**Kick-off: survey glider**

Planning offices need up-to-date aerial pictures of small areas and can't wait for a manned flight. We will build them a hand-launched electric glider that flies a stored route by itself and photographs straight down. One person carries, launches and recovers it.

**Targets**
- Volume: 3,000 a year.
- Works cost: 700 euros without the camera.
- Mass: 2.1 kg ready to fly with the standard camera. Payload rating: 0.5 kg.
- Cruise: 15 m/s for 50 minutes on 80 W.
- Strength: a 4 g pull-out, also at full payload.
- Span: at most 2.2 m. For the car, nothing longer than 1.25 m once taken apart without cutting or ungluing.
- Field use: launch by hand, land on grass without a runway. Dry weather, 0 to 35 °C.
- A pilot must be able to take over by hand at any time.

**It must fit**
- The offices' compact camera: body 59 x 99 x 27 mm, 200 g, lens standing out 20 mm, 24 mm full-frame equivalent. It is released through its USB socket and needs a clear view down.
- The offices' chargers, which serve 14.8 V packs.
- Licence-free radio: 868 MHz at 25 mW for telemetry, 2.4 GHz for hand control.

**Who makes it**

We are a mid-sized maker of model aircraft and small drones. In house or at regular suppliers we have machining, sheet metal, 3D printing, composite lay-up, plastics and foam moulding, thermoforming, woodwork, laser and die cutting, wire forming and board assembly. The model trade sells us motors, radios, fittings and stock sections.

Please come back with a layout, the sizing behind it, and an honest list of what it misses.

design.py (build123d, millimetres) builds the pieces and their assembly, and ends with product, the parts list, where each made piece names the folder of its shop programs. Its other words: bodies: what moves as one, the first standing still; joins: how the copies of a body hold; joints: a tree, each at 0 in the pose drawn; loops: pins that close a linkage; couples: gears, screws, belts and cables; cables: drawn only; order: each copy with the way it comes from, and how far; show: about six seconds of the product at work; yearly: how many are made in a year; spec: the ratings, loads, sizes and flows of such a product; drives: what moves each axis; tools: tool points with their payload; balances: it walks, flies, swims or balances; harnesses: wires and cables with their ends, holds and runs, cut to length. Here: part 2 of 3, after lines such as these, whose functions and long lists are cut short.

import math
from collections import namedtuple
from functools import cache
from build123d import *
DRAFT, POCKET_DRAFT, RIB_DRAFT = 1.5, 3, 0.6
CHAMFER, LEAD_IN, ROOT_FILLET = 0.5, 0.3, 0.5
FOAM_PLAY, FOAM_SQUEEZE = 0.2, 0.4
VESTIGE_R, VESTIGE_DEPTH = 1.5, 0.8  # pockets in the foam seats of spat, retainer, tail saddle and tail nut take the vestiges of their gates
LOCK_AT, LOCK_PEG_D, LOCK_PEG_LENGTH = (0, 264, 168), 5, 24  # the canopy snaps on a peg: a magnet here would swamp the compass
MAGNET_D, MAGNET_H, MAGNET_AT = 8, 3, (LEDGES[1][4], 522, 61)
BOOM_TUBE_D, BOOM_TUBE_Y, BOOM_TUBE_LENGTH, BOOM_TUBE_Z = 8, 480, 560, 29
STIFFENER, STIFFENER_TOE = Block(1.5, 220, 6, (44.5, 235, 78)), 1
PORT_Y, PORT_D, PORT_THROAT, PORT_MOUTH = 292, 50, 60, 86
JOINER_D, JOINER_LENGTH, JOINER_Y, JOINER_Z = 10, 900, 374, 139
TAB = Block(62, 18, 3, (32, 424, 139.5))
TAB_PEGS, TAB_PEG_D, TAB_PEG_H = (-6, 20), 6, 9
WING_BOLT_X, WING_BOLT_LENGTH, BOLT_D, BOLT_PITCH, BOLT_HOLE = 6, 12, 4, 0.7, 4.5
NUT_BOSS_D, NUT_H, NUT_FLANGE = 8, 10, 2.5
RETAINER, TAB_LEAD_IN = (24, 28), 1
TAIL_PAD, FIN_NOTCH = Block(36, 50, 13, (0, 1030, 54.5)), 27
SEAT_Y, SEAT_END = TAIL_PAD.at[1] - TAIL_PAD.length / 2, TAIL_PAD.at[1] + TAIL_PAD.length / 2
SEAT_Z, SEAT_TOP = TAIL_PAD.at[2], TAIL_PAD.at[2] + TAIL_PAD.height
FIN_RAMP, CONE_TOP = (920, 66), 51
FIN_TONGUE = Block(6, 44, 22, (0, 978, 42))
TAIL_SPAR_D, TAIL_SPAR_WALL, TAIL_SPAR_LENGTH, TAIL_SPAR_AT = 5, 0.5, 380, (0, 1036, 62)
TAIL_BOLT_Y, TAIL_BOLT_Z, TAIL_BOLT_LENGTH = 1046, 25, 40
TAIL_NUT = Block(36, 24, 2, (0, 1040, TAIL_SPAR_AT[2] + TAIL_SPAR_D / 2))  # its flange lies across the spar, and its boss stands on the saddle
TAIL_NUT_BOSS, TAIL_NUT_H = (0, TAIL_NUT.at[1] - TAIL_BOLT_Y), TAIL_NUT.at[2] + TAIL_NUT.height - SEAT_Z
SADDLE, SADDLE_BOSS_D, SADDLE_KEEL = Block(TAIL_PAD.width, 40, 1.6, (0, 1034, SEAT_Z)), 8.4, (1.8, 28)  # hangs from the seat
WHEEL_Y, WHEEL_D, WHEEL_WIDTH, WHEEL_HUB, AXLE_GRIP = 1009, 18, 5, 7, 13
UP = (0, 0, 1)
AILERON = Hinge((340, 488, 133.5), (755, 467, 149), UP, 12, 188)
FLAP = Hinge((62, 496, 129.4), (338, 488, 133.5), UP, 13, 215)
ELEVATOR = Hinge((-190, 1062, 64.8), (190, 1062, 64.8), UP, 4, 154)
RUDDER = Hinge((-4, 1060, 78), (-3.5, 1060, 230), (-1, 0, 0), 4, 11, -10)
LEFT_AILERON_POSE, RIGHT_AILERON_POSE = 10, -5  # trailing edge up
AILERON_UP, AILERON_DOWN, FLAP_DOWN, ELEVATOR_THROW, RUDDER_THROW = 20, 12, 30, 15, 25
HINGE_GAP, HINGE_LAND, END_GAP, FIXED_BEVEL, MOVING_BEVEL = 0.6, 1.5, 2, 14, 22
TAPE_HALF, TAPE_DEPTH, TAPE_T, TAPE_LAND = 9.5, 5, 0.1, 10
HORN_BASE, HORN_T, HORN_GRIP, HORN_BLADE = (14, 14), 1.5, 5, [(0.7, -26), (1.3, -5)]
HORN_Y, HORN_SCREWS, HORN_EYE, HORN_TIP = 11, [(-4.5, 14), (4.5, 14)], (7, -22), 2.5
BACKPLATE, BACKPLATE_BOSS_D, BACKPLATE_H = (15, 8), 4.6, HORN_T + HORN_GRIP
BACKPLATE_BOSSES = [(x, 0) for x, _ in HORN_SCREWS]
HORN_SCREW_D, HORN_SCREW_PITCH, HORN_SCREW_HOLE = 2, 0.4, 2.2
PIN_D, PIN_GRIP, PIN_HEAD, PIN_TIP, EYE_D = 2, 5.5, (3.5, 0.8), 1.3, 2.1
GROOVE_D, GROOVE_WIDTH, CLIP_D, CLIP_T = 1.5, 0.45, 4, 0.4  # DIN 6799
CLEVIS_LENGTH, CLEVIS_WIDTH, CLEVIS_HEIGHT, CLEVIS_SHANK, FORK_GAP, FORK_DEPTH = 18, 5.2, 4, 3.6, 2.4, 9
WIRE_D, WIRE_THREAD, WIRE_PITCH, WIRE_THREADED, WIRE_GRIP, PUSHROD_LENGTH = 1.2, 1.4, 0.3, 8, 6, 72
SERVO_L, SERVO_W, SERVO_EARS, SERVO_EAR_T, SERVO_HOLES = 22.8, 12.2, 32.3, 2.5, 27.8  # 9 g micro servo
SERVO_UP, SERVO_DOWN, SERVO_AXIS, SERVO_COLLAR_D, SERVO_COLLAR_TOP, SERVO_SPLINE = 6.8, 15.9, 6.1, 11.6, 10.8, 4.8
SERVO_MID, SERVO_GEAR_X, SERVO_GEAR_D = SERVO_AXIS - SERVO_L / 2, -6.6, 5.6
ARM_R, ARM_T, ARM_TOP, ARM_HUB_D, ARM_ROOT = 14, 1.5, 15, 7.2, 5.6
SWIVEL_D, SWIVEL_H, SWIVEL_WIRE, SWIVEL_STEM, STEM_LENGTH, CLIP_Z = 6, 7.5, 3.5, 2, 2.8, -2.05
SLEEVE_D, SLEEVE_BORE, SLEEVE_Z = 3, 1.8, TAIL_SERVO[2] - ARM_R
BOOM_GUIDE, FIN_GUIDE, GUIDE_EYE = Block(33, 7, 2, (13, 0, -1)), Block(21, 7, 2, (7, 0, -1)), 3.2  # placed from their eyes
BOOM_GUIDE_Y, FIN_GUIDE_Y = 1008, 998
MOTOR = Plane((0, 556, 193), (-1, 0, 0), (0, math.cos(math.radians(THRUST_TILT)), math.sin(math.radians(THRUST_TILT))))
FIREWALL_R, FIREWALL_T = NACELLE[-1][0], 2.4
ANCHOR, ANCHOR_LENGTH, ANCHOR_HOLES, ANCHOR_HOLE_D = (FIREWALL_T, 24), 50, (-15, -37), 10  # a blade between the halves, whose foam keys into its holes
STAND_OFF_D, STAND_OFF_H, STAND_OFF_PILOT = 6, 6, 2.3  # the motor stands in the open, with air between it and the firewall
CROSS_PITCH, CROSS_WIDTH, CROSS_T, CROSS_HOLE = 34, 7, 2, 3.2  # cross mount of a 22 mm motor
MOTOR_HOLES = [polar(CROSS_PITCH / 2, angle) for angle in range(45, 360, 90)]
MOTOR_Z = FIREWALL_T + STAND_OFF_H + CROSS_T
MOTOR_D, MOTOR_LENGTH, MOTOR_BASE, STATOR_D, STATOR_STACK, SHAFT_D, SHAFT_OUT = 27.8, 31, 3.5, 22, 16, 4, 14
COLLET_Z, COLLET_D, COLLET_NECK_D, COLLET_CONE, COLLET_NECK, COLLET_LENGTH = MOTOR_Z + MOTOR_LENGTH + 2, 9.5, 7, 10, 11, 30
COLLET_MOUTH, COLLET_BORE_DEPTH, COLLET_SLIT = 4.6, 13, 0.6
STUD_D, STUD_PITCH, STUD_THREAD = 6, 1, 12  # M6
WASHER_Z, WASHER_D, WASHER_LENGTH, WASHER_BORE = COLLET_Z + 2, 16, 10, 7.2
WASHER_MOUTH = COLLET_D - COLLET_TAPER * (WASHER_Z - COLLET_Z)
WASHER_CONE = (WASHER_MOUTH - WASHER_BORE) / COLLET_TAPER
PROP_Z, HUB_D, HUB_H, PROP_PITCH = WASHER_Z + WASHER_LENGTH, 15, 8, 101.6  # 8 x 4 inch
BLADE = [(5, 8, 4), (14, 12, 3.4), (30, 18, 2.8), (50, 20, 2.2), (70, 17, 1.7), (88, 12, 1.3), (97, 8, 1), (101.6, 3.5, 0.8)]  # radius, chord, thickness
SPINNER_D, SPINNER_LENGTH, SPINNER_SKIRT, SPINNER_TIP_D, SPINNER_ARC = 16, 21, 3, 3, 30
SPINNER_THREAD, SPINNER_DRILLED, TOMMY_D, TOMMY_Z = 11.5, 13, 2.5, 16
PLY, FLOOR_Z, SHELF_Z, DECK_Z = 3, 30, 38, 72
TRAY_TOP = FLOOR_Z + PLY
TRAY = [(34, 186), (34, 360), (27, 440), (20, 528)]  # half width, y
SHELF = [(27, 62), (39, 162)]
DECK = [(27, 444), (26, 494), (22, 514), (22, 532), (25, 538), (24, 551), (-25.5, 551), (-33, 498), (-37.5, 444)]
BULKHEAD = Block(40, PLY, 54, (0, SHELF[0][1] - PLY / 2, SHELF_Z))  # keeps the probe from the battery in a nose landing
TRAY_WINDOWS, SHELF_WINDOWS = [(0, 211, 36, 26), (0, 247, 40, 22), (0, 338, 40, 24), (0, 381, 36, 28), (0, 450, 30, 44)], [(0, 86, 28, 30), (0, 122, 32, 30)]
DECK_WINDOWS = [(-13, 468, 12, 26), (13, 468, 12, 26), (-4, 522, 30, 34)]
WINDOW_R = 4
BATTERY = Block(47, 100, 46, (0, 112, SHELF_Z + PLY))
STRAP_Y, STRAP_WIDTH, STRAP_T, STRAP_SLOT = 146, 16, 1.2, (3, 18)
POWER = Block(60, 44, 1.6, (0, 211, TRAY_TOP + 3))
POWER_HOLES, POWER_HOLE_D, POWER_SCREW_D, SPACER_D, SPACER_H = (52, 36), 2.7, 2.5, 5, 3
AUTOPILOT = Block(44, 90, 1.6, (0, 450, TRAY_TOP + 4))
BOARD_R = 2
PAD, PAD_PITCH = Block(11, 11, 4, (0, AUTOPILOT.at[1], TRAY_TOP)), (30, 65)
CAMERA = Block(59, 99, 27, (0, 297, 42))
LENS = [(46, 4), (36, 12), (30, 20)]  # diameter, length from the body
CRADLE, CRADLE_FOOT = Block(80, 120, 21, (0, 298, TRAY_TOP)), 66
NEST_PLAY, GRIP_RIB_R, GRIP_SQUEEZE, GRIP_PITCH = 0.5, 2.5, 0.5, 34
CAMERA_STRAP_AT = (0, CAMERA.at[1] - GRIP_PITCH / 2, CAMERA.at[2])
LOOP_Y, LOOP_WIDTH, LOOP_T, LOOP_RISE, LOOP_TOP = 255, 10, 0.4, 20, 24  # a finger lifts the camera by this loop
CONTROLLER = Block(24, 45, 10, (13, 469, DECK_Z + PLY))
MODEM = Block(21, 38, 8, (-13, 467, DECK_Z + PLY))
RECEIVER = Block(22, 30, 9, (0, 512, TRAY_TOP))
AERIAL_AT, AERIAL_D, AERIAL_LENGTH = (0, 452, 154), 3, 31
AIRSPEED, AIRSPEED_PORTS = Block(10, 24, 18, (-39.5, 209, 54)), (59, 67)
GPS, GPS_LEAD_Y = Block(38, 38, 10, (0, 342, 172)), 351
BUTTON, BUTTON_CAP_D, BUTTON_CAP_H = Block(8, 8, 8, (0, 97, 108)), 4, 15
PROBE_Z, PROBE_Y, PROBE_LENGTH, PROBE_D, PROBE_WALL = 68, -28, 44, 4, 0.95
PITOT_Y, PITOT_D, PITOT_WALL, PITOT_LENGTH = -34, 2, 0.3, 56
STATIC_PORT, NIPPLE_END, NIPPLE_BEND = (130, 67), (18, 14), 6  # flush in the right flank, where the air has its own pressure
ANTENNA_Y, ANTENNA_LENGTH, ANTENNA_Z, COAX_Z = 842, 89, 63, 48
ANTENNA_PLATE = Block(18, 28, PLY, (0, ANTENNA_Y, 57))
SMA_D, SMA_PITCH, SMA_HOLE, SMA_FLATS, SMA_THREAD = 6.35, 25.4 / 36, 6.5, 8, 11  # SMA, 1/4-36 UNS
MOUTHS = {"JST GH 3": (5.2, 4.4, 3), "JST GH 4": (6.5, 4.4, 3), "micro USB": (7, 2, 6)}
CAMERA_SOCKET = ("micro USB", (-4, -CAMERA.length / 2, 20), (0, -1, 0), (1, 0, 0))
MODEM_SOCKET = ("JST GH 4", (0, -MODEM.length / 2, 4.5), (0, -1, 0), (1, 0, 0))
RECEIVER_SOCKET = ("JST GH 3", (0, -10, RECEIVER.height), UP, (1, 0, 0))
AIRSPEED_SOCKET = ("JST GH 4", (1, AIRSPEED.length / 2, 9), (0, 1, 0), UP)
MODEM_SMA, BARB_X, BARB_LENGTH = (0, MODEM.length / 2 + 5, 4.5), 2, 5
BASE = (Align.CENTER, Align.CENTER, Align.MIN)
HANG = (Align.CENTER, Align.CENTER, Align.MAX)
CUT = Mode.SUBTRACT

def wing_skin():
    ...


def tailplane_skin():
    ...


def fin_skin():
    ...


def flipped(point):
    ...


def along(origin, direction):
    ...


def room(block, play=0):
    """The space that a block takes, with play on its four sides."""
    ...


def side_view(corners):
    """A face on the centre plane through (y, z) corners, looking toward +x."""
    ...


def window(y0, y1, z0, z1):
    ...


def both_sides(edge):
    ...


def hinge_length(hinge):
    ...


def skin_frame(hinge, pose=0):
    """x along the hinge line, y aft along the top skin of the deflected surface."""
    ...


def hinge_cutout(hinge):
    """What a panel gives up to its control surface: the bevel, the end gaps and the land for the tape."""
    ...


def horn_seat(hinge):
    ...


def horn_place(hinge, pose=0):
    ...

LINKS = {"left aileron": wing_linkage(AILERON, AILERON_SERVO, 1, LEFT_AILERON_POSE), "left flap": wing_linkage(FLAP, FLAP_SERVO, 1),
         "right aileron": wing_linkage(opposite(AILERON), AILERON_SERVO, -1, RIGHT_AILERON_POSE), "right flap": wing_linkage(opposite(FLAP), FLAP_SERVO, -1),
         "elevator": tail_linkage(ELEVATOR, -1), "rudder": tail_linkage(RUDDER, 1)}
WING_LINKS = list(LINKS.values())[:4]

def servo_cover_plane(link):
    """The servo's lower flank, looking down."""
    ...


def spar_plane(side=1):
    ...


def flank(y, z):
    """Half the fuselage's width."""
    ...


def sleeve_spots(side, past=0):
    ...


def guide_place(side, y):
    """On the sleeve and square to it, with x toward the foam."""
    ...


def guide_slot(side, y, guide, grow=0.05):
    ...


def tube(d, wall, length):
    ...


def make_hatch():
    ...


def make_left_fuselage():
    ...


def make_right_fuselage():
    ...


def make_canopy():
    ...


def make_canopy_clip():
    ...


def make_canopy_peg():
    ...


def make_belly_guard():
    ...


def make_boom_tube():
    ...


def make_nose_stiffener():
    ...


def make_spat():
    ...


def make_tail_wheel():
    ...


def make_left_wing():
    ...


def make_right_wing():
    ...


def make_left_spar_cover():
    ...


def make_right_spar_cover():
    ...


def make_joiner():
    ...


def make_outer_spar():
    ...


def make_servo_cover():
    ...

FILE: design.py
def make_root_tab():
    with BuildPart() as tab:
        with BuildSketch(Plane.XY.offset(TAB_LEAD_IN)) as plan:
            RectangleRounded(TAB.width, TAB.length, WINDOW_R)
        extrude(amount=TAB.height - TAB_LEAD_IN, taper=DRAFT)
        chamfer(tab.edges().group_by(Axis.Z)[-1], CHAMFER)
        extrude(plan.sketch, -TAB_LEAD_IN, taper=45)  # it rides up on the retainer
        with Locations(*[(x, 0) for x in TAB_PEGS]):  # hollow pegs anchor it in the foam
            Cone(TAB_PEG_D / 2 - TAB_PEG_H * math.tan(math.radians(DRAFT)), TAB_PEG_D / 2, TAB_PEG_H, align=HANG)
        chamfer(tab.edges().group_by(Axis.Z)[0], CHAMFER)
        with Locations(*[(x, 0, TAB.height) for x in TAB_PEGS]):
            Cone(1.2, 1.5, TAB.height + TAB_PEG_H - 1.5, align=HANG, mode=CUT)
        with Locations((WING_BOLT_X - TAB.at[0], 0, TAB.height)):
            Hole(BOLT_HOLE / 2)
    return tab.part


def boss_roots(plate, z):
    return [edge for edge in plate.edges().filter_by_position(Axis.Z, z - 0.01, z + 0.01) if edge.is_closed]


def nut_plate(size, bosses, flange=NUT_FLANGE, boss_d=NUT_BOSS_D, height=NUT_H, thread_d=BOLT_D, lead_in=0):
    with BuildPart() as plate:
        with BuildSketch(Plane.XY.offset(lead_in)) as plan:
            RectangleRounded(*size, BOARD_R)
        extrude(amount=flange - lead_in, taper=DRAFT)
        if lead_in:
            extrude(plan.sketch, -lead_in, taper=45)
        with BuildSketch():
            with Locations(*bosses):
                Circle(boss_d / 2)
        extrude(amount=height, taper=DRAFT)
        fillet(boss_roots(plate, flange), ROOT_FILLET)
        with Locations(*bosses):
            Hole(thread_d / 2)
        chamfer(plate.edges(Select.LAST).filter_by(GeomType.CIRCLE), LEAD_IN)
    return plate.part


def make_retainer():
    return nut_plate(RETAINER, [(-WING_BOLT_X, 0), (WING_BOLT_X, 0)], lead_in=TAB_LEAD_IN)


# Tail

def tail_spar_groove():
    with BuildPart() as groove:
        with BuildSketch(Plane(TAIL_SPAR_AT, (0, 1, 0), (1, 0, 0))):
            Circle(TAIL_SPAR_D / 2 + 0.05)
            Rectangle(TAIL_SPAR_D + 0.1, 10, align=(Align.CENTER, Align.MIN))
        extrude(amount=TAIL_SPAR_LENGTH / 2 + FOAM_PLAY, both=True)
    return groove.part


def make_tailplane():
    with BuildPart() as tailplane:
        add(tailplane_skin())
        add(room(TAIL_PAD))
        extrude(window(900, SEAT_Y, 40, 80), FIN_NOTCH / 2, both=True, mode=CUT)  # the notch keys on the fin's root
        add(hinge_cutout(ELEVATOR), mode=CUT)
        add(tail_spar_groove(), mode=CUT)
        add(room(TAIL_NUT._replace(height=10), FOAM_PLAY), mode=CUT)
        with Locations(Vector(TAIL_NUT.at) - (0, TAIL_NUT.length / 2, 0)):  # pocket at the nut's gate, under the fin
            Box(2 * VESTIGE_R, 2 * VESTIGE_DEPTH, 10, align=BASE, mode=CUT)
        with Locations((0, TAIL_BOLT_Y, SEAT_TOP)):
            Hole((NUT_BOSS_D + FOAM_PLAY) / 2, TAIL_PAD.height)
    return tailplane.part


def make_tail_spar():
    return tube(TAIL_SPAR_D, TAIL_SPAR_WALL, TAIL_SPAR_LENGTH)


def make_tail_nut():
    return nut_plate(TAIL_NUT[:2], [TAIL_NUT_BOSS], TAIL_NUT.height, height=TAIL_NUT_H)


def saddle_bore():
    depth = SEAT_Z - TAIL_BOLT_Z
    return Solid.make_cone(BOLT_HOLE / 2, BOLT_HOLE / 2 + depth * math.tan(math.radians(RIB_DRAFT)), depth, Plane((0, TAIL_BOLT_Y - SADDLE.at[1], -depth)))


def saddle_blank():
    """The tailplane's seat: its keel stands on the boom tube, and its boss takes the bolt's pull past the foam."""
    under = Plane((0, TAIL_BOLT_Y - SADDLE.at[1], 0), (1, 0, 0), (0, 0, -1))
    with BuildPart() as saddle:
        with BuildSketch(-Plane.XY):
            RectangleRounded(SADDLE.width, SADDLE.length, WINDOW_R)
        extrude(amount=SADDLE.height, taper=DRAFT)
        with BuildSketch(under):
            Circle(SADDLE_BOSS_D / 2)
        extrude(amount=SEAT_Z - TAIL_BOLT_Z, taper=RIB_DRAFT)
        with BuildSketch(under):
            Rectangle(*SADDLE_KEEL, align=(Align.CENTER, Align.MIN))
        extrude(amount=SEAT_Z - BOOM_TUBE_Z - BOOM_TUBE_D / 2, taper=RIB_DRAFT)
        fillet(saddle.faces().filter_by(Plane.XY).sort_by(Axis.Z)[-2].inner_wires().edges(), ROOT_FILLET)
    return saddle.part


def make_tail_saddle():
    with BuildPart() as saddle:
        add(saddle_blank())
        add(saddle_bore(), mode=CUT)
    return saddle.part


def make_fin():
    with BuildPart() as fin:
        add(fin_skin())
        extrude(side_view([FIN_RAMP, (SEAT_Y, SEAT_Z), (SEAT_Y, SEAT_TOP), (SEAT_END, SEAT_TOP), (SEAT_END + 2, RUDDER.start[2]), (1120, RUDDER.start[2]), (1120, 30), (FIN_RAMP[0], 30)]),
                30, both=True, mode=CUT)
        add(room(FIN_TONGUE))
        add(hinge_cutout(RUDDER), mode=CUT)
        add(guide_slot(1, FIN_GUIDE_Y, FIN_GUIDE), mode=CUT)
    return fin.part


# Control surfaces, each on its hinge line

def control_surface(skin, hinge):
    bevel = (30 - HINGE_LAND) * math.tan(math.radians(MOVING_BEVEL))
    with BuildPart() as surface:
        extrude(side_view([(TAPE_LAND, 10), (TAPE_LAND, 0), (HINGE_GAP, 0), (HINGE_GAP, -HINGE_LAND), (HINGE_GAP + bevel, -30), (80, -30), (80, 10)]), hinge_length(hinge))
        add(skin_frame(hinge).location.inverse() * skin, mode=Mode.INTERSECT)
        with Locations(horn_seat(hinge)):
            with Locations((0, HORN_Y + 1, FOAM_SQUEEZE)):  # parallel seats for backplate and horn
                Box(BACKPLATE[0] + 1, HORN_BASE[1], 10, align=BASE, mode=CUT)
            with Locations((0, HORN_Y - 2, -HORN_GRIP)):
                Box(HORN_BASE[0] + 1, HORN_BASE[1] + 5, 15, align=HANG, mode=CUT)
            with Locations(*HORN_SCREWS):
                Hole(BACKPLATE_BOSS_D / 2, 2 * HORN_GRIP)
    return surface.part


@cache
def make_left_aileron():
    return control_surface(wing_skin(), AILERON)


def make_right_aileron():
    return mirror(make_left_aileron(), Plane.YZ.offset(hinge_length(AILERON) / 2))


@cache
def make_left_flap():
    return control_surface(wing_skin(), FLAP)


def make_right_flap():
    return mirror(make_left_flap(), Plane.YZ.offset(hinge_length(FLAP) / 2))


def make_elevator():
    return control_surface(tailplane_skin(), ELEVATOR)


def make_rudder():
    return control_surface(fin_skin(), RUDDER)


def make_hinge_tape(hinge, pose=0):
    def leaf(side, bevel, angle):
        """Over the skin, back to the gap, and down the bevel."""
        toe = HINGE_GAP + (TAPE_DEPTH - HINGE_LAND) * math.tan(math.radians(bevel))
        corners = [(TAPE_HALF, TAPE_T), (TAPE_HALF, 0), (HINGE_GAP, 0), (HINGE_GAP, -HINGE_LAND), (toe, -TAPE_DEPTH),
                   (toe - TAPE_T, -TAPE_DEPTH), (HINGE_GAP - TAPE_T, -HINGE_LAND), (HINGE_GAP - TAPE_T, -TAPE_T)]
        return [tuple(Vector(side * y, z).rotate(Axis.Z, angle))[:2] for y, z in corners]

    with BuildPart() as tape:
        extrude(side_view([(0, TAPE_T), *leaf(1, MOVING_BEVEL, pose), (0, -TAPE_T), *reversed(leaf(-1, FIXED_BEVEL, 0))]), hinge_length(hinge))
    return tape.part


# Linkages

def horn_blank():
    foot = -HORN_GRIP - HORN_T
    with BuildPart() as horn:
        with BuildSketch(Plane.YZ):
            with Locations(HORN_EYE):
                Circle(HORN_TIP)
            with Locations((HORN_Y, foot)):
                Rectangle(HORN_BASE[1] - 0.6, 1)
            make_hull()
        extrude(amount=HORN_T, both=True)
        with BuildSketch(Plane.XZ):  # the blade thins toward its eye
            Polygon(*both_sides(HORN_BLADE), align=None)
        extrude(amount=30, both=True, mode=Mode.INTERSECT)
        with BuildSketch(Plane((0, HORN_Y, -HORN_GRIP), (1, 0, 0), (0, 0, -1))):
            RectangleRounded(*HORN_BASE, BOARD_R)
        extrude(amount=HORN_T, taper=DRAFT)
        with Locations(*HORN_SCREWS):
            Hole(HORN_SCREW_HOLE / 2)
    return horn.part


def make_horn():
    with BuildPart() as horn:
        add(horn_blank())
        with Locations(along((0, *HORN_EYE), (1, 0, 0))):
            Hole(EYE_D / 2)
    return horn.part


def make_backplate():
    """Its bosses pass through the foam and bear on the horn."""
    return nut_plate(BACKPLATE, BACKPLATE_BOSSES, HORN_T, BACKPLATE_BOSS_D, BACKPLATE_H, HORN_SCREW_D)


def clevis_blank():
    with BuildPart() as clevis:
        with BuildSketch():
            edge = [(-CLEVIS_LENGTH, CLEVIS_SHANK / 2), (-FORK_DEPTH - 3, CLEVIS_SHANK / 2), (-FORK_DEPTH, CLEVIS_WIDTH / 2), (CLEVIS_HEIGHT / 2 + 0.4, CLEVIS_WIDTH / 2)]
            Polygon(*[(x, -y) for x, y in edge], *reversed(edge), align=None)
            SlotOverall(2 * FORK_DEPTH, FORK_GAP, mode=CUT)
        extrude(amount=CLEVIS_HEIGHT / 2, both=True)
        fillet(clevis.edges().filter_by(Axis.Y).group_by(Axis.X)[-1], 1.5)
    return clevis.part


def make_clevis():
    with BuildPart() as clevis:
        add(clevis_blank())
        Cylinder(EYE_D / 2, 2 * CLEVIS_WIDTH, rotation=(90, 0, 0), mode=CUT)
        with Locations(along((-CLEVIS_LENGTH, 0, 0), (1, 0, 0))):
            Cylinder(WIRE_THREAD / 2, CLEVIS_LENGTH - FORK_DEPTH + 1, align=BASE, mode=CUT)
    return clevis.part


def make_pushrod():
    with BuildPart() as rod:
        Cylinder(WIRE_D / 2, PUSHROD_LENGTH, align=BASE)
        Cylinder(WIRE_THREAD / 2, WIRE_THREADED, align=BASE)
    return rod.part


def make_sleeve(side):
    with BuildPart() as sleeve:
        for d, past, mode in ((SLEEVE_D, 0, Mode.ADD), (SLEEVE_BORE, 1, CUT)):
            add(Solid.make_loft([Wire.make_circle(d / 2, Plane(spot, (1, 0, 0), (0, 1, 0))) for spot in sleeve_spots(side, past)]), mode=mode)
    return sleeve.part


def sleeve_guide(block):
    with BuildPart() as guide:
        add(slab(block))
        with Locations((-block.at[0], 0)):
            Hole(GUIDE_EYE / 2)
    return guide.part


def make_boom_guide():
    return sleeve_guide(BOOM_GUIDE)


def make_fin_guide():
    return sleeve_guide(FIN_GUIDE)


def make_swivel():
    with BuildPart() as swivel:
        Cylinder(SWIVEL_D / 2, SWIVEL_H, align=BASE)
        chamfer(swivel.edges().filter_by(GeomType.CIRCLE), 0.3)
        Cylinder(SWIVEL_STEM / 2, STEM_LENGTH, align=HANG)
        with BuildSketch(Plane.XY.offset(CLIP_Z)):  # groove for a DIN 6799 clip
            Circle(SWIVEL_STEM)
            Circle(GROOVE_D / 2, mode=CUT)
        extrude(amount=GROOVE_WIDTH, mode=CUT)
        with Locations((0, 0, SWIVEL_H)):
            Hole(1.5, SWIVEL_H - SWIVEL_WIRE + WIRE_D / 2)
        with Locations((0, 0, SWIVEL_WIRE + 0.05)):
            Cylinder(WIRE_THREAD / 2, 2 * SWIVEL_D, rotation=(0, 90, 0), mode=CUT)
    return swivel.part


def make_servo_case():
    with BuildPart() as case:
        with BuildSketch(Plane((SERVO_MID, 0, -SERVO_DOWN))):
            RectangleRounded(SERVO_L, SERVO_W, 0.6)
        extrude(amount=SERVO_DOWN + SERVO_UP)
        with BuildSketch(Plane((SERVO_MID, 0, 0))):
            RectangleRounded(SERVO_EARS, SERVO_W, 1)
            with GridLocations(SERVO_HOLES, 0, 2, 1):
                Circle(1, mode=CUT)
        extrude(amount=SERVO_EAR_T)
        with BuildSketch():
            Circle(SERVO_COLLAR_D / 2)
            with Locations((SERVO_GEAR_X, 0)):
                Circle(SERVO_GEAR_D / 2)
        extrude(amount=SERVO_COLLAR_TOP)
        with Locations((0, 0, SERVO_COLLAR_TOP)):
            Hole(SERVO_SPLINE / 2 + 0.05, 6)
    return case.part


def make_servo_output():
    with BuildPart() as output:
        with Locations((0, 0, SERVO_COLLAR_TOP + 3)):
            Cylinder(SERVO_SPLINE / 2, 8.9, align=HANG)
    return output.part


def make_servo_arm():
    with BuildPart() as arm:
        with Locations((0, 0, ARM_TOP)):
            Cylinder(ARM_HUB_D / 2, ARM_TOP - SERVO_COLLAR_TOP - 0.5, align=HANG)
            Cylinder(1.8, 1, align=BASE)
        with BuildSketch(Plane.XY.offset(ARM_TOP - ARM_T)):
            Polygon((0, -ARM_ROOT / 2), (ARM_R, -2.2), (ARM_R, 2.2), (0, ARM_ROOT / 2), align=None)
            with Locations((ARM_R, 0)):
                Circle(2.2)
                Circle(SWIVEL_STEM / 2 + 0.05, mode=CUT)
            with Locations((ARM_R - 3.5, 0), (ARM_R - 6, 0)):
                Circle(0.5, mode=CUT)
        extrude(amount=ARM_T)
        add(make_servo_output(), mode=CUT)
    return arm.part


# Propulsion

def motor_mount_blank():
    with BuildPart() as mount:
        with BuildSketch():
            Circle(FIREWALL_R)
        extrude(amount=FIREWALL_T, taper=POCKET_DRAFT)
        with BuildSketch(Plane.XY.offset(FIREWALL_T)):
            with Locations(*MOTOR_HOLES):
                Circle(STAND_OFF_D / 2)
        extrude(amount=STAND_OFF_H, taper=DRAFT)
        fillet(boss_roots(mount, FIREWALL_T), LEAD_IN)
        with BuildSketch(-Plane.XY):
            Rectangle(*ANCHOR)
        extrude(amount=ANCHOR_LENGTH, taper=RIB_DRAFT)
        with Locations(*MOTOR_HOLES):
            Hole(STAND_OFF_PILOT / 2)
    return mount.part


def make_motor_mount():
    with BuildPart() as mount:
        add(motor_mount_blank())
        with Locations(*[along((0, 0, z), (1, 0, 0)) for z in ANCHOR_HOLES]):
            Hole(ANCHOR_HOLE_D / 2)
    return mount.part


def make_motor_base():
    with BuildPart() as base:
        with BuildSketch():  # the cross mount comes screwed to the motor
            with PolarLocations(0, 2, 45, 180):
                SlotCenterToCenter(CROSS_PITCH, CROSS_WIDTH)
            with Locations(*MOTOR_HOLES):
                Circle(CROSS_HOLE / 2, mode=CUT)
        extrude(amount=-CROSS_T)
        Cylinder(MOTOR_D / 2 - 1, MOTOR_BASE, align=BASE)
        Cylinder(5, MOTOR_LENGTH - 3, align=BASE)  # tube with the two ball bearings
        Hole(SHAFT_D / 2 + 0.03)
    return base.part


def make_motor_stator():
    with BuildPart() as stator:
        with Locations((0, 0, MOTOR_LENGTH / 2 + 0.5)):
            Cylinder(STATOR_D / 2, STATOR_STACK)
            Cylinder(STATOR_D / 2 - 1, STATOR_STACK + 6)
            Cylinder(5, MOTOR_LENGTH, mode=CUT)
            with PolarLocations(STATOR_D / 2 - 1, 12):
                Box(6, 0.9, MOTOR_LENGTH, mode=CUT)
    return stator.part


def make_motor_bell():
    with BuildPart() as bell:
        with BuildSketch(Plane.XY.offset(MOTOR_LENGTH)):
            Circle(MOTOR_D / 2)
            with PolarLocations(8, 6):
                Circle(2.4, mode=CUT)
        extrude(amount=MOTOR_BASE + 2 - MOTOR_LENGTH)
        chamfer(bell.edges().group_by(Axis.Z)[-1].sort_by(SortBy.LENGTH)[-1], 1)
        Cylinder(STATOR_D / 2 + 0.3, MOTOR_LENGTH - 2.8, align=BASE, mode=CUT)
        Cylinder(SHAFT_D / 2, MOTOR_LENGTH + SHAFT_OUT, align=BASE)
        chamfer(bell.edges().group_by(Axis.Z)[-1], LEAD_IN)
    return bell.part


def make_collet():
    with BuildPart() as collet:
        with BuildSketch(Plane.XZ):
            Polygon((COLLET_MOUTH / 2, 0), (COLLET_D / 2, 0), (COLLET_NECK_D / 2, COLLET_CONE), (COLLET_NECK_D / 2, COLLET_NECK - CHAMFER), (STUD_D / 2, COLLET_NECK),
                    (STUD_D / 2, COLLET_LENGTH - CHAMFER), (STUD_D / 2 - CHAMFER, COLLET_LENGTH), (0, COLLET_LENGTH), (0, COLLET_BORE_DEPTH),
                    (SHAFT_D / 2, COLLET_BORE_DEPTH), (SHAFT_D / 2, (COLLET_MOUTH - SHAFT_D) / 2), align=None)
        revolve(axis=Axis.Z)
        Box(2 * COLLET_D, COLLET_SLIT, COLLET_CONE, align=BASE, mode=CUT)
    return collet.part


def make_cone_washer():
    with BuildPart() as washer:
        Cylinder(WASHER_D / 2, WASHER_LENGTH, align=BASE)
        chamfer(washer.edges().group_by(Axis.Z)[0], 2 * CHAMFER)
        Hole(WASHER_BORE / 2)
        Cone(WASHER_MOUTH / 2, WASHER_BORE / 2, WASHER_CONE, align=BASE, mode=CUT)
    return washer.part


def make_spinner():
    with BuildPart() as spinner:
        with BuildSketch(Plane.XZ):
            with BuildLine():
                Polyline((SPINNER_TIP_D / 2, SPINNER_LENGTH), (0, SPINNER_LENGTH), (0, 0), (SPINNER_D / 2, 0), (SPINNER_D / 2, SPINNER_SKIRT))
                RadiusArc((SPINNER_D / 2, SPINNER_SKIRT), (SPINNER_TIP_D / 2, SPINNER_LENGTH), -SPINNER_ARC)
            make_face()
        revolve(axis=Axis.Z)
        Cylinder(STUD_D / 2, SPINNER_THREAD, align=BASE, mode=CUT)
        chamfer(spinner.edges(Select.LAST).group_by(Axis.Z)[0], LEAD_IN)
        Cylinder((STUD_D - STUD_PITCH) / 2, SPINNER_DRILLED, align=BASE, mode=CUT)
        with Locations((0, 0, TOMMY_Z)):
            Cylinder(TOMMY_D / 2, SPINNER_D, rotation=(0, 90, 0), mode=CUT)
    return spinner.part


def make_propeller():
    """It pushes when it turns anticlockwise as seen from behind, which tightens the spinner."""
    with BuildPart() as blade:
        for radius, chord, thick in BLADE:
            with BuildSketch(Plane.YZ.offset(radius)):
                Ellipse(chord / 2, thick / 2, rotation=-min(math.degrees(math.atan(PROP_PITCH / (2 * math.pi * radius))), 34))
        loft()
    with BuildPart() as propeller:
        Cylinder(HUB_D / 2, HUB_H)
        with PolarLocations(0, 2):
            add(blade.part)
        Hole(STUD_D / 2 + 0.025)
    return propeller.part


# Trays and equipment

def plywood(outline, windows):
    with BuildSketch() as sheet:
        Polygon(*outline, align=None)
        for x, y, width, length in windows:
            with Locations((x, y)):
                RectangleRounded(width, length, WINDOW_R, mode=CUT)
    return sheet.sketch


def make_main_tray():
    with BuildPart() as tray:
        extrude(plywood(both_sides(TRAY), TRAY_WINDOWS), PLY)
        with Locations((0, PORT_Y)):
            Hole(PORT_D / 2)
        with Locations(POWER.at[:2]):
            with GridLocations(*POWER_HOLES, 2, 2):
                Hole(POWER_HOLE_D / 2)
        with Locations((0, BOOM_TUBE_Y)):  # the boom tube is glued into this fork
            Box(BOOM_TUBE_D, 60, PLY, align=(Align.CENTER, Align.MIN, Align.MIN), mode=CUT)
    return tray.part

def make_battery_shelf():
    with BuildPart() as shelf:
        extrude(plywood(both_sides(SHELF), SHELF_WINDOWS), PLY)
        with Locations((0, STRAP_Y)):
            with GridLocations(BATTERY.width + STRAP_T, 0, 2, 1):
                Box(*STRAP_SLOT, PLY, align=BASE, mode=CUT)
    return shelf.part


def make_radio_deck():
    with BuildPart() as deck:
        extrude(plywood(DECK, DECK_WINDOWS), PLY)
    return deck.part


def slab(block, radius=BOARD_R):
    with BuildPart() as part:
        with BuildSketch():
            RectangleRounded(block.width, block.length, radius)
        extrude(amount=block.height)
    return part.part


def make_bulkhead():
    return slab(BULKHEAD._replace(length=BULKHEAD.height, height=PLY))


def socket_mouth(socket):
    plug, at, out, row = socket
    width, height, depth = MOUTHS[plug]
    return Plane(at, row, out).location * Solid.make_box(width, height, depth, Plane((-width / 2, -height / 2, -depth)))


def make_antenna_plate():
    with BuildPart() as plate:
        add(slab(ANTENNA_PLATE))
        Hole(SMA_HOLE / 2)
    return plate.part


def grip_rib(height):
    """Ten of these centre the camera; the strap holds it."""
    with BuildPart() as rib:
        Cylinder(GRIP_RIB_R, height, align=BASE)
        chamfer(rib.edges().group_by(Axis.Z)[-1], GRIP_SQUEEZE + LEAD_IN)
    return rib.part


def make_cradle():
    with BuildPart() as cradle:
        with BuildSketch():
            RectangleRounded(CRADLE_FOOT, CRADLE.length - 2, WINDOW_R)
        with BuildSketch(Plane.XY.offset(CRADLE.height)):
            RectangleRounded(CRADLE.width, CRADLE.length, WINDOW_R)
        loft()
        nest = Plane(Vector(CAMERA.at) - Vector(CRADLE.at))
        with BuildSketch(nest):
            RectangleRounded(CAMERA.width + 2 * NEST_PLAY, CAMERA.length + 2 * NEST_PLAY, WINDOW_R)
        extrude(amount=CRADLE.height, mode=CUT)
        with Locations(nest):
            stand_off = 2 * (GRIP_RIB_R - GRIP_SQUEEZE)
            with GridLocations(CAMERA.width + stand_off, GRIP_PITCH, 2, 3):
                add(grip_rib(CRADLE.height - nest.origin.Z))
            with GridLocations(GRIP_PITCH, CAMERA.length + stand_off, 2, 2):
                add(grip_rib(CRADLE.height - nest.origin.Z))
        with Locations(Vector(CAMERA_STRAP_AT) - Vector(CRADLE.at)):  # seats for the strap's ends
            Box(CAMERA.width + 2 * STRAP_T, STRAP_SLOT[1], CRADLE.height, align=BASE, mode=CUT)
        with Locations((0, LOOP_Y - CRADLE.at[1], nest.origin.Z - LOOP_T)):  # and for the lifting loop
            Box(CAMERA.width + 2 * NEST_PLAY, LOOP_WIDTH + 2 * NEST_PLAY, CRADLE.height, align=BASE, mode=CUT)
        with Locations((0, PORT_Y - CRADLE.at[1])):
            Cone(PORT_D / 2 - 1, PORT_D / 2, CRADLE.height, align=BASE, mode=CUT)
    return cradle.part


def make_pad():
    return slab(PAD)


def make_autopilot():
    return slab(AUTOPILOT)


def make_power_module():
    with BuildPart() as board:
        add(slab(POWER))
        with GridLocations(*POWER_HOLES, 2, 2):
            Hole(POWER_HOLE_D / 2)
    return board.part


def make_camera():
    with BuildPart() as camera:
        add(slab(CAMERA, WINDOW_R))
        fillet(camera.edges().group_by(Axis.Z)[-1], 2)
        with Locations((0, -10, CAMERA.height)):  # screen
            Box(48, 64, 0.6, mode=CUT)
        with Locations((0, PORT_Y - CAMERA.at[1])):
            for d, length in LENS:
                Cylinder(d / 2, length, align=HANG)
            with Locations((0, 0, -LENS[-1][1])):
                Cone(11, 8, 2, align=BASE, mode=CUT)
        add(socket_mouth(CAMERA_SOCKET), mode=CUT)
    return camera.part


def make_battery():
    with BuildPart() as battery:
        Box(*BATTERY[:3], align=BASE)
        fillet(battery.edges(), 2)
    return battery.part


def make_strap():
    with BuildPart() as strap:
        with BuildSketch(Plane.XZ):
            with Locations((0, (BATTERY.height - PLY) / 2)):
                RectangleRounded(BATTERY.width + 2 * STRAP_T, BATTERY.height + PLY + 2 * STRAP_T, 0.8 + STRAP_T)
                RectangleRounded(BATTERY.width, BATTERY.height + PLY, 0.8, mode=CUT)
        extrude(amount=STRAP_WIDTH / 2, both=True)
    return strap.part


def make_camera_strap():
    with BuildPart() as strap:
        with BuildSketch(Plane.XZ):
            RectangleRounded(CAMERA.width + 2 * STRAP_T, 2 * (CAMERA.height + STRAP_T), 2 + STRAP_T)
            RectangleRounded(CAMERA.width, 2 * CAMERA.height, 2, mode=CUT)
        extrude(amount=STRAP_WIDTH / 2, both=True)
        split(bisect_by=Plane.XY)
    return strap.part


def make_camera_loop():
    with BuildPart() as loop:
        with BuildSketch(Plane.XZ):
            inside = Polygon(*both_sides([(CAMERA.width / 2, 0), (CAMERA.width / 2, CAMERA.height), (LOOP_TOP / 2, CAMERA.height + LOOP_RISE)]), align=None)
            offset(amount=LOOP_T)
            add(inside, mode=CUT)
        extrude(amount=LOOP_WIDTH / 2, both=True)
    return loop.part


def make_controller():
    with BuildPart() as controller:
        Box(*CONTROLLER[:3], align=BASE)
        fillet(controller.edges().filter_by(Axis.Y), 2)
        with Locations((0, 4, CONTROLLER.height)):  # heat sink
            with GridLocations(3, 0, 6, 1):
                Box(1.5, 28, 3, mode=CUT)
    return controller.part


def make_modem():
    with BuildPart() as modem:
        add(slab(MODEM))
        with Locations(along(MODEM_SMA, (0, 1, 0))):
            Cylinder(SMA_D / 2, 6, align=HANG)
        add(socket_mouth(MODEM_SOCKET), mode=CUT)
    return modem.part


def make_receiver():
    with BuildPart() as receiver:
        add(slab(RECEIVER))
        add(socket_mouth(RECEIVER_SOCKET), mode=CUT)
    return receiver.part


def make_aerial():
    with BuildPart() as aerial:
        Cylinder(AERIAL_D / 2, AERIAL_LENGTH, align=BASE)
        fillet(aerial.edges().group_by(Axis.Z)[-1], 1)
    return aerial.part


def make_airspeed_sensor():
    with BuildPart() as sensor:
        add(slab(AIRSPEED, 1))
        with Locations(*[along((BARB_X, -AIRSPEED.length / 2, z - AIRSPEED.at[2]), (0, -1, 0)) for z in AIRSPEED_PORTS]):
            Cylinder(PITOT_D / 2, BARB_LENGTH, align=BASE)
        add(socket_mouth(AIRSPEED_SOCKET), mode=CUT)
    return sensor.part


def make_gps():
    with BuildPart() as module:
        add(slab(GPS, 3))
        fillet(module.edges().group_by(Axis.Z)[-1], 2)
    return module.part


def make_safety_button():
    with BuildPart() as button:
        Box(*BUTTON[:3], align=BASE)
        Cylinder(BUTTON_CAP_D / 2, BUTTON.height + BUTTON_CAP_H, align=BASE)
        fillet(button.edges().group_by(Axis.Z)[-1], 1.2)
    return button.part


def make_probe_tube():
    return tube(PROBE_D, PROBE_WALL, PROBE_LENGTH)


def make_pitot_tube():
    return tube(PITOT_D, PITOT_WALL, PITOT_LENGTH)


def make_static_nipple():
    with BuildPart() as nipple:
        with BuildLine():
            FilletPolyline((0, 0), (NIPPLE_END[0], 0), NIPPLE_END, radius=NIPPLE_BEND)
        with BuildSketch(Plane.YZ):
            Circle(PITOT_D / 2)
            Circle(PITOT_D / 2 - PITOT_WALL, mode=CUT)
        sweep()
    return nipple.part


def make_antenna():
    with BuildPart() as antenna:
        with BuildSketch(Plane.XZ):
            Polygon((SMA_D / 2, 0), (4.2, 0), (4.2, 8), (3.4, 10), (3.4, 24), (3, 25), (2.8, ANTENNA_LENGTH), (0, ANTENNA_LENGTH), (0, 5), (SMA_D / 2, 5), align=None)
        revolve(axis=Axis.Z)
        fillet(antenna.edges().filter_by(GeomType.CIRCLE).group_by(Axis.Z)[-1], 2)
    return antenna.part


def make_antenna_socket():
    drop = ANTENNA_PLATE.at[2] - COAX_Z
    with BuildPart() as socket:
        Cylinder(SMA_D / 2, SMA_THREAD, align=BASE)
        with BuildSketch():
            RegularPolygon(SMA_FLATS / 2, 6, major_radius=False)
        extrude(amount=-2)
        Box(6, 6, drop + 3, align=HANG)
        with Locations(along((0, 0, -drop), (0, -1, 0))):
            Cylinder(1.6, 8, align=BASE)
    return socket.part


# Standard parts

def make_pan_screw(d, length, head_d, head_h):
    with BuildPart() as screw:
        Cylinder(head_d / 2, head_h, align=BASE)
        fillet(screw.edges().group_by(Axis.Z)[-1], head_h / 2)
        with Locations((0, 0, head_h)):
            with PolarLocations(0, 2, 0, 180):
                Box(head_d / 2, d / 5, head_h, mode=CUT)
        Cylinder(d / 2, length, align=HANG)
        chamfer(screw.edges().group_by(Axis.Z)[0], d * 0.12)
    return screw.part


def make_set_screw():
    with BuildPart() as screw:
        Cylinder(1.5, 3, align=HANG)
        chamfer(screw.edges().group_by(Axis.Z)[0], 0.35)
        with BuildSketch():
            RegularPolygon(0.75, 6, major_radius=False)
        extrude(amount=-1.2, mode=CUT)
    return screw.part


def make_nut(d, flats, height):
    with BuildPart() as nut:
        with BuildSketch():
            RegularPolygon(flats / 2, 6, major_radius=False)
            Circle(d / 2, mode=CUT)
        extrude(amount=height)
    return nut.part


def make_magnet():
    with BuildPart() as magnet:
        Cylinder(MAGNET_D / 2, MAGNET_H, align=BASE)
        chamfer(magnet.edges().filter_by(GeomType.CIRCLE), 0.2)
    return magnet.part


def make_headed_pin(grip):
    with BuildPart() as pin:
        Cylinder(PIN_HEAD[0] / 2, PIN_HEAD[1], align=HANG)
        Cylinder(PIN_D / 2, grip + PIN_TIP, align=BASE)
        chamfer(pin.edges().group_by(Axis.Z)[-1], LEAD_IN)
        with BuildSketch(Plane.XY.offset(grip)):
            Circle(PIN_D)
            Circle(GROOVE_D / 2, mode=CUT)
        extrude(amount=GROOVE_WIDTH, mode=CUT)
    return pin.part


def make_clip():
    with BuildPart() as clip:
        with BuildSketch():
            Circle(CLIP_D / 2)
            Circle(GROOVE_D / 2, mode=CUT)
            Rectangle(3, 1.25, align=(Align.MIN, Align.CENTER), mode=CUT)
        extrude(amount=CLIP_T)
    return clip.part


STATIC_AT = Vector(-flank(*STATIC_PORT), *STATIC_PORT)
POWER_POSTS = [(POWER.at[0] + i * POWER_HOLES[0] / 2, POWER.at[1] + j * POWER_HOLES[1] / 2) for i in (-1, 1) for j in (-1, 1)]

if __name__ == "__main__":
    surface = {name: skin_frame(link.hinge, link.pose).location for name, link in LINKS.items()}
    land = {name: skin_frame(link.hinge).location for name, link in LINKS.items()}
    horns = [horn_place(link.hinge, link.pose) for link in LINKS.values()]
    thrust, axle = MOTOR.location, Plane((-AXLE_GRIP / 2, WHEEL_Y, WHEEL_D / 2), UP, (1, 0, 0)).location
    pins = [link.clevis.location * Plane((0, -PIN_GRIP / 2, 0), (-1, 0, 0), (0, 1, 0)).location for link in LINKS.values()]
    grooves = [*(link.swivel.location * Pos(0, 0, CLIP_Z) for link in LINKS.values()), *(pin * Pos(0, 0, PIN_GRIP) for pin in pins), axle * Pos(0, 0, AXLE_GRIP)]
    motor = thrust * Pos(0, 0, MOTOR_Z)
    horn, backplate, clevis, swivel, pushrod = make_horn(), make_backplate(), make_clevis(), make_swivel(), make_pushrod()
    servo_case, servo_output, servo_arm, servo_cover, flap_tape = make_servo_case(), make_servo_output(), make_servo_arm(), make_servo_cover(), make_hinge_tape(FLAP)
    horn_screw, clevis_pin, set_screw, clip = make_pan_screw(HORN_SCREW_D, 6, 4, 1.6), make_headed_pin(PIN_GRIP), make_set_screw(), make_clip()
    stiffener, spar, root_tab, pad, magnet = make_nose_stiffener(), make_outer_spar(), make_root_tab(), make_pad(), make_magnet()
    wing_bolt, motor_screw, board_screw = make_pan_screw(BOLT_D, WING_BOLT_LENGTH, 8, 3.1), make_pan_screw(2.9, 9.5, 5.5, 2.4), make_pan_screw(POWER_SCREW_D, 10, 5, 2.1)
    spacer, board_nut = tube(SPACER_D, (SPACER_D - POWER_HOLE_D) / 2, SPACER_H), make_nut(POWER_SCREW_D, 5, 2)
    assembly = Compound(children=[
        Location() * make_right_fuselage(),  # Right fuselage-1
        Location() * make_left_fuselage(),  # Left fuselage-1
        Location() * make_canopy(),  # Canopy-1
        Location() * make_belly_guard(),  # Belly guard-1
        Location() * make_hatch(),  # Hatch-1
        *[along(MAGNET_AT, (1, 0, 0)) * Pos(0, 0, z) * magnet for z in (0, -MAGNET_H)],  # Magnet
        Location(LOCK_AT) * make_canopy_clip(),  # Canopy clip-1
        along(LOCK_AT, (0, 1, 0)) * make_canopy_peg(),  # Canopy peg-1
        along((0, BOOM_TUBE_Y, BOOM_TUBE_Z), (0, 1, 0)) * make_boom_tube(),  # Boom tube-1
        *[Location((side * STIFFENER.at[0], *STIFFENER.at[1:]), (0, 0, -side * STIFFENER_TOE)) * stiffener for side in (1, -1)],  # Nose stiffener
        Location((0, WHEEL_Y, WHEEL_D / 2)) * make_spat(),  # Spat-1
        along((0, WHEEL_Y, WHEEL_D / 2), (1, 0, 0)) * make_tail_wheel(),  # Tail wheel-1
        axle * make_headed_pin(AXLE_GRIP),  # Axle-1
        Location() * make_left_wing(),  # Left wing-1
        Location() * make_right_wing(),  # Right wing-1
        Location() * make_left_spar_cover(),  # Left spar cover-1
        Location() * make_right_spar_cover(),  # Right spar cover-1
        along((0, JOINER_Y, JOINER_Z), (1, 0, 0)) * make_joiner(),  # Joiner-1
        *[spar_plane(side).location * spar for side in (1, -1)],  # Outer spar
        *[place * root_tab for place in (Location(TAB.at), Location(flipped(TAB.at), (0, 0, 180)))],  # Root tab
        Location((0, *TAB.at[1:]), (180, 0, 0)) * make_retainer(),  # Retainer-1
        *[Location((side * WING_BOLT_X, TAB.at[1], TAB.at[2] + TAB.height)) * wing_bolt for side in (1, -1)],  # Wing bolt
        Location() * make_tailplane(),  # Tailplane-1
        Location() * make_fin(),  # Fin-1
        along(TAIL_SPAR_AT, (1, 0, 0)) * Pos(0, 0, -TAIL_SPAR_LENGTH / 2) * make_tail_spar(),  # Tail spar-1
        Location((0, TAIL_NUT.at[1], SEAT_Z + TAIL_NUT_H), (180, 0, 0)) * make_tail_nut(),  # Tail nut-1
        Location(SADDLE.at) * make_tail_saddle(),  # Tail saddle-1
        Location((0, TAIL_BOLT_Y, TAIL_BOLT_Z), (180, 0, 0)) * make_pan_screw(BOLT_D, TAIL_BOLT_LENGTH, 8, 3.1),  # Tail bolt-1
        surface["left aileron"] * make_left_aileron(),  # Left aileron-1
        surface["right aileron"] * make_right_aileron(),  # Right aileron-1
        surface["left flap"] * make_left_flap(),  # Left flap-1
        surface["right flap"] * make_right_flap(),  # Right flap-1
        surface["elevator"] * make_elevator(),  # Elevator-1
        surface["rudder"] * make_rudder(),  # Rudder-1
        land["left aileron"] * make_hinge_tape(AILERON, LEFT_AILERON_POSE),  # Left aileron tape-1
        land["right aileron"] * make_hinge_tape(AILERON, RIGHT_AILERON_POSE),  # Right aileron tape-1
        *[land[name] * flap_tape for name in ("left flap", "right flap")],  # Flap tape
        land["elevator"] * make_hinge_tape(ELEVATOR),  # Elevator tape-1
        land["rudder"] * make_hinge_tape(RUDDER),  # Rudder tape-1
        *[place * horn for place in horns],  # Horn
        *[place * Location((0, HORN_SCREWS[0][1], HORN_T), (180, 0, 0)) * backplate for place in horns],  # Backplate
        *[place * Location((x, y, -HORN_GRIP - HORN_T), (180, 0, 0)) * horn_screw for place in horns for x, y in HORN_SCREWS],  # Horn screw
        *[link.case.location * servo_case for link in LINKS.values()],  # Servo
        *[link.arm.location * servo_output for link in LINKS.values()],  # Servo output
        *[link.arm.location * servo_arm for link in LINKS.values()],  # Servo arm
        *[servo_cover_plane(link).location * servo_cover for link in WING_LINKS],  # Servo cover
        *[link.swivel.location * swivel for link in LINKS.values()],  # Swivel
        *[groove * Pos(0, 0, (GROOVE_WIDTH - CLIP_T) / 2) * clip for groove in grooves],  # Clip
        *[link.swivel.location * Pos(0, 0, SWIVEL_WIRE + WIRE_D / 2 + 3) * set_screw for link in LINKS.values()],  # Set screw
        *[link.clevis.location * clevis for link in LINKS.values()],  # Clevis
        *[place * clevis_pin for place in pins],  # Clevis pin
        *[link.clevis.location * along((WIRE_GRIP - CLEVIS_LENGTH, 0, 0), (-1, 0, 0)) * pushrod for link in WING_LINKS],  # Pushrod
        Location() * make_sleeve(-1),  # Elevator sleeve-1
        Location() * make_sleeve(1),  # Rudder sleeve-1
        guide_place(-1, BOOM_GUIDE_Y) * Pos(BOOM_GUIDE.at) * make_boom_guide(),  # Boom guide-1
        guide_place(1, FIN_GUIDE_Y) * Pos(FIN_GUIDE.at) * make_fin_guide(),  # Fin guide-1
        thrust * make_motor_mount(),  # Motor mount-1
        motor * make_motor_base(),  # Motor base-1
        motor * make_motor_stator(),  # Motor stator-1
        motor * make_motor_bell(),  # Motor bell-1
        *[motor * Pos(x, y) * motor_screw for x, y in MOTOR_HOLES],  # Motor screw
        thrust * Pos(0, 0, COLLET_Z) * make_collet(),  # Collet-1
        thrust * Pos(0, 0, WASHER_Z) * make_cone_washer(),  # Cone washer-1
        thrust * Pos(0, 0, PROP_Z + HUB_H / 2) * make_propeller(),  # Propeller-1
        thrust * Pos(0, 0, PROP_Z + HUB_H) * make_spinner(),  # Spinner-1
        Location((0, 0, FLOOR_Z)) * make_main_tray(),  # Main tray-1
        Location((0, 0, SHELF_Z)) * make_battery_shelf(),  # Battery shelf-1
        Location((0, 0, DECK_Z)) * make_radio_deck(),  # Radio deck-1
        Location(BULKHEAD.at) * Location((0, PLY / 2, BULKHEAD.height / 2), (90, 0, 0)) * make_bulkhead(),  # Bulkhead-1
        Location(BATTERY.at) * make_battery(),  # Battery-1
        Location((0, STRAP_Y, BATTERY.at[2])) * make_strap(),  # Strap-1
        Location(POWER.at) * make_power_module(),  # Power module-1
        *[Location((x, y, TRAY_TOP)) * spacer for x, y in POWER_POSTS],  # Spacer
        *[Location((x, y, POWER.at[2] + POWER.height)) * board_screw for x, y in POWER_POSTS],  # Board screw
        *[Location((x, y, FLOOR_Z - 2)) * board_nut for x, y in POWER_POSTS],  # Board nut
        Location(AUTOPILOT.at) * make_autopilot(),  # Autopilot-1
        *[Location(PAD.at) * place * pad for place in GridLocations(*PAD_PITCH, 2, 2)],  # Pad
        Location(CRADLE.at) * make_cradle(),  # Cradle-1
        Location(CAMERA.at) * make_camera(),  # Camera-1
        Location((0, LOOP_Y, CAMERA.at[2])) * make_camera_loop(),  # Camera loop-1
        Location(CAMERA_STRAP_AT) * make_camera_strap(),  # Camera strap-1
        Location(CONTROLLER.at) * make_controller(),  # Motor controller-1
        Location(MODEM.at) * make_modem(),  # Modem-1
        Location(RECEIVER.at) * make_receiver(),  # Receiver-1
        Location(AERIAL_AT) * make_aerial(),  # Aerial-1
        Location(AIRSPEED.at) * make_airspeed_sensor(),  # Airspeed sensor-1
        Location(GPS.at) * make_gps(),  # Position module-1
        Location(BUTTON.at) * make_safety_button(),  # Safety button-1
        along((0, PROBE_Y, PROBE_Z), (0, 1, 0)) * make_probe_tube(),  # Probe tube-1
        along((0, PITOT_Y, PROBE_Z), (0, 1, 0)) * make_pitot_tube(),  # Pitot tube-1
        Location(STATIC_AT) * make_static_nipple(),  # Static nipple-1
        Location(ANTENNA_PLATE.at) * make_antenna_plate(),  # Antenna plate-1
        Location(ANTENNA_PLATE.at) * make_antenna_socket(),  # Antenna socket-1
        Location(ANTENNA_PLATE.at) * Pos(0, 0, PLY) * make_nut(SMA_D, SMA_FLATS, 2),  # Antenna nut-1
        Location((0, ANTENNA_Y, ANTENNA_Z)) * make_antenna(),  # Antenna-1
    ])


# The product

def made(name, material, finish, **more):
    return {name: {"folder": name.lower().replace(" ", "_"), "material": material, "finish": finish, **more}}


def bought(name, material, finish, grams, **more):
    return {"bought": name, "material": material, "finish": finish, "grams": grams, **more}


def thread(male, d, pitch, start, end):
    return {"male": male, "d": d, "pitch": pitch, "from": list(start), "to": list(end)}


def copies(name, *numbers):
    return [f"{name}-{n}" for n in numbers]


def put(names, way, travel, **more):
    return {"put": [names] if isinstance(names, str) else names, "from": list(way), "travel": travel, **more}


AIRFRAME = [f"{side} {name}" for side in ("Left", "Right") for name in ("fuselage", "wing", "spar cover", "aileron", "flap")] + ["Tailplane", "Elevator", "Fin", "Rudder", "Hatch"]
WHITE, BLACK, CARBON = "#f1f0ea plastic", "black plastic", "#1b1b1d plastic"
SERVO = "9 g aircraft servo with 14 mm arm, 5 V 0.7 A, 0.15 N m, 0.12 s for 60 deg"
SERVO_TORQUE, SERVO_SPEED, LINK_RATIO = 0.15, 500, math.hypot(*HORN_EYE) / ARM_R
OUTRUNNER = "brushless outrunner motor 2216 with cross mount, 1100 KV, shaft 4, 14.8 V 24 A"
SMA_SOCKET = "SMA bulkhead socket, right angle, with nut"
NUMBER = {name: n for n, name in enumerate(LINKS, 1)}
PANELS = {"left aileron": ("Left wing-1", "Left aileron tape-1"), "left flap": ("Left wing-1", "Flap tape-1"), "right aileron": ("Right wing-1", "Right aileron tape-1"),
          "right flap": ("Right wing-1", "Flap tape-2"), "elevator": ("Tailplane-1", "Elevator tape-1"), "rudder": ("Fin-1", "Rudder tape-1")}
THROWS = {"aileron": (-AILERON_DOWN, AILERON_UP), "flap": (-FLAP_DOWN, 0), "elevator": (-ELEVATOR_THROW, ELEVATOR_THROW), "rudder": (-RUDDER_THROW, RUDDER_THROW)}
LEFT, RIGHT, AFT, AHEAD, DOWN = (1, 0, 0), (-1, 0, 0), (0, 1, 0), (0, -1, 0), (0, 0, -1)

pieces = {
    **{name: made(name, "foam", WHITE)[name] for name in AIRFRAME},
    **made("Canopy", "foam", "#17191f plastic"),
    **made("Cradle", "foam", "dark grey plastic"),
    **made("Pad", "foam", "dark grey plastic"),
    **made("Belly guard", "PET", WHITE),
    **made("Servo cover", "PET", WHITE),
    **made("Spat", "ASA", WHITE),
    **made("Boom guide", "ABS", WHITE),
    **made("Fin guide", "ABS", WHITE),
    **made("Motor mount", "PA6-GF30", WHITE),
    **made("Root tab", "PA6", WHITE),
    **made("Retainer", "PA6", BLACK, threads=[thread(False, BOLT_D, BOLT_PITCH, (x, 0, 0), (x, 0, NUT_H)) for x in (-WING_BOLT_X, WING_BOLT_X)]),
    **made("Tail nut", "PA6", WHITE, threads=[thread(False, BOLT_D, BOLT_PITCH, (*TAIL_NUT_BOSS, 0), (*TAIL_NUT_BOSS, TAIL_NUT_H))]),
    **made("Tail saddle", "PA6", WHITE),
    **made("Horn", "PA6", WHITE),
    **made("Backplate", "PA6", WHITE, threads=[thread(False, HORN_SCREW_D, HORN_SCREW_PITCH, (x, y, 0), (x, y, BACKPLATE_H)) for x, y in BACKPLATE_BOSSES]),
    **made("Clevis", "PA6", "dark grey plastic", threads=[thread(False, WIRE_THREAD, WIRE_PITCH, (-CLEVIS_LENGTH, 0, 0), (-FORK_DEPTH, 0, 0))]),
    **made("Pushrod", "stainless spring steel 301", "stainless steel", threads=[thread(True, WIRE_THREAD, WIRE_PITCH, (0, 0, 0), (0, 0, WIRE_THREADED))]),
    **{name: made(name, "plywood", "plywood")[name] for name in ("Main tray", "Battery shelf", "Bulkhead", "Radio deck", "Antenna plate")},
    **made("Pitot tube", "aluminium 6061-T6", "aluminium"),
    **made("Static nipple", "brass C260", "brass"),
    **made("Probe tube", "ABS", BLACK),
    **made("Power module", "FR4", BLACK),
    **made("Autopilot", "FR4", "blue plastic"),
    "Joiner": bought("pultruded carbon tube 10 x 8 x 900", "carbon fibre", CARBON, 39),
    "Outer spar": bought("pultruded carbon tube 6 x 4 x 380", "carbon fibre", CARBON, 9),
    "Boom tube": bought("pultruded carbon tube 8 x 6 x 560", "carbon fibre", CARBON, 19),
    "Tail spar": bought("pultruded carbon tube 5 x 4 x 380", "carbon fibre", CARBON, 4),
    "Canopy peg": bought("pultruded carbon rod 5 x 24", "carbon fibre", CARBON, 0.7),
    "Canopy clip": bought("snap-in clip for 5 mm rod, nylon, with adhesive base", "PA6", BLACK, 0.6),
    "Nose stiffener": bought("pultruded carbon strip 6 x 1.5 x 220", "carbon fibre", CARBON, 3),
    **{f"{name} tape": bought("glass-reinforced adhesive hinge tape 19 x 0.1 with counter-strip 12 x 0.1, from the roll", "PET", WHITE, 1.4, flexible=True)
       for name in ("Left aileron", "Right aileron", "Flap", "Elevator", "Rudder")},
    **{f"{name} sleeve": bought("Bowden sleeve 3 x 1.8, from the coil", "PA6", WHITE, 3, flexible=True) for name in ("Elevator", "Rudder")},
    "Servo": bought(SERVO, "PA6-GF30", BLACK, 8),
    "Servo output": bought(SERVO, "acetal (POM)", WHITE, 0.6),
    "Servo arm": bought(SERVO, "acetal (POM)", WHITE, 0.4),
    "Swivel": bought("adjustable pushrod connector for 1.2 wire", "brass", "nickel", 1.2, threads=[thread(False, 3, 0.5, (0, 0, SWIVEL_WIRE), (0, 0, SWIVEL_H))]),
    "Motor base": bought(OUTRUNNER, "aluminium 7075", "black anodised", 14),
    "Motor stator": bought(OUTRUNNER, "copper on silicon steel", "copper", 31),
    "Motor bell": bought(OUTRUNNER, "aluminium and steel", "grey anodised", 30),
    "Collet": bought("propeller collet for a 4 mm shaft, stud M6", "aluminium 7075", "aluminium", 2.5,
                     threads=[thread(True, STUD_D, STUD_PITCH, (0, 0, COLLET_LENGTH - STUD_THREAD), (0, 0, COLLET_LENGTH))]),
    "Cone washer": bought("propeller driver 16 for a 4 mm collet", "aluminium 6061", "aluminium", 4),
    "Spinner": bought("spinner nut M6, 16 x 21", "aluminium 6061", "aluminium", 5.5, threads=[thread(False, STUD_D, STUD_PITCH, (0, 0, 0), (0, 0, SPINNER_THREAD))]),
    "Propeller": bought("pusher propeller 8 x 4 inch, bore 6", "PA6-GF30", BLACK, 9),
    "Tail wheel": bought("model tail wheel 18 x 5, bore 2.2", "acetal (POM)", "black rubber", 1.5),
    "Battery": bought("lithium polymer battery pack 4S 14.8 V 5 Ah 20C, short form 100 x 47 x 46, with XT60 lead", "lithium polymer", "#27407a plastic", 450),
    "Strap": bought("hook-and-loop strap 16 x 250", "fabric", "#b02020 plastic", 4, flexible=True),
    "Camera strap": bought("hook-and-loop tape 16, from the roll", "fabric", BLACK, 2, flexible=True),
    "Camera loop": bought("woven polyester tape 10 x 0.4, from the roll", "fabric", "#b02020 plastic", 0.5, flexible=True),
    "Camera": bought("compact camera 12 MP, 24 mm lens, own battery; released, charged and read out by USB", "aluminium and glass", BLACK, 200),
    "Motor controller": bought("brushless motor controller 30 A, 2 to 4 cells, opto, with brake and low-voltage cut-off", "FR4 in shrink sleeve", "#c0281e plastic", 24),
    "Modem": bought("telemetry radio modem 868 MHz 25 mW, 5 V", "FR4 in a case", "dark grey plastic", 12),
    "Receiver": bought("radio control receiver 2.4 GHz, serial output, 5 V", "FR4 in a case", BLACK, 8),
    "Aerial": bought("sleeved whip aerial 2.4 GHz with coaxial lead and U.FL plug", "copper in PA6", WHITE, 0.5),
    "Airspeed sensor": bought("differential pressure sensor module MS4525DO, 5 V", "FR4 in a case", "grey plastic", 5),
    "Position module": bought("GNSS receiver with patch antenna and compass, 5 V", "FR4 in a case", BLACK, 22),
    "Safety button": bought("sealed push button switch 8 x 8, long cap, 50 mA", "PA6", WHITE, 1.5),
    "Antenna": bought("rod antenna 868 MHz, SMA", "brass in TPE", BLACK, 7, threads=[thread(False, SMA_D, SMA_PITCH, (0, 0, 0), (0, 0, 5))]),
    "Antenna socket": bought(SMA_SOCKET, "brass", "gold", 4, threads=[thread(True, SMA_D, SMA_PITCH, (0, 0, 0), (0, 0, SMA_THREAD))]),
    "Antenna nut": bought("SMA panel nut 1/4-36", "brass", "gold", 0.4, threads=[thread(False, SMA_D, SMA_PITCH, (0, 0, 0), (0, 0, 2))]),
    "Magnet": {"bought": "MAGNET 8x3"},
    "Axle": bought("headed hinge pin 2 x 13, grooved for DIN 6799 1.5", "stainless steel 303", "stainless steel", 0.4),
    "Clevis pin": bought("headed hinge pin 2 x 5.5, grooved for DIN 6799 1.5", "stainless steel 303", "stainless steel", 0.2),
    **{name: bought(f"nylon pan head screw M4 x {length}", "PA6", BLACK, grams, threads=[thread(True, BOLT_D, BOLT_PITCH, (0, 0, 0), (0, 0, -length))])
       for name, length, grams in (("Wing bolt", WING_BOLT_LENGTH, 0.3), ("Tail bolt", TAIL_BOLT_LENGTH, 0.7))},  # they spare the nylon threads, and shear in a crash
    "Horn screw": {"bought": "ISO7045 M2x6"},
    "Motor screw": {"bought": "TAPPING 2.9x9.5"},
    "Board screw": {"bought": "ISO7045 M2.5x10"},
    "Board nut": {"bought": "ISO4032 M2.5"},
    "Spacer": bought("round spacer M2.5 x 3, bore 2.7, outside 5, nylon", "PA6", WHITE, 0.05),
    "Set screw": {"bought": "ISO4026 M3x3"},
    "Clip": {"bought": "DIN6799 1.5"},
}

bodies = {"airframe": ["Right fuselage-1"], "propeller": ["Motor bell-1", "Collet-1", "Cone washer-1", "Propeller-1", "Spinner-1"], "tail wheel": ["Tail wheel-1"]}
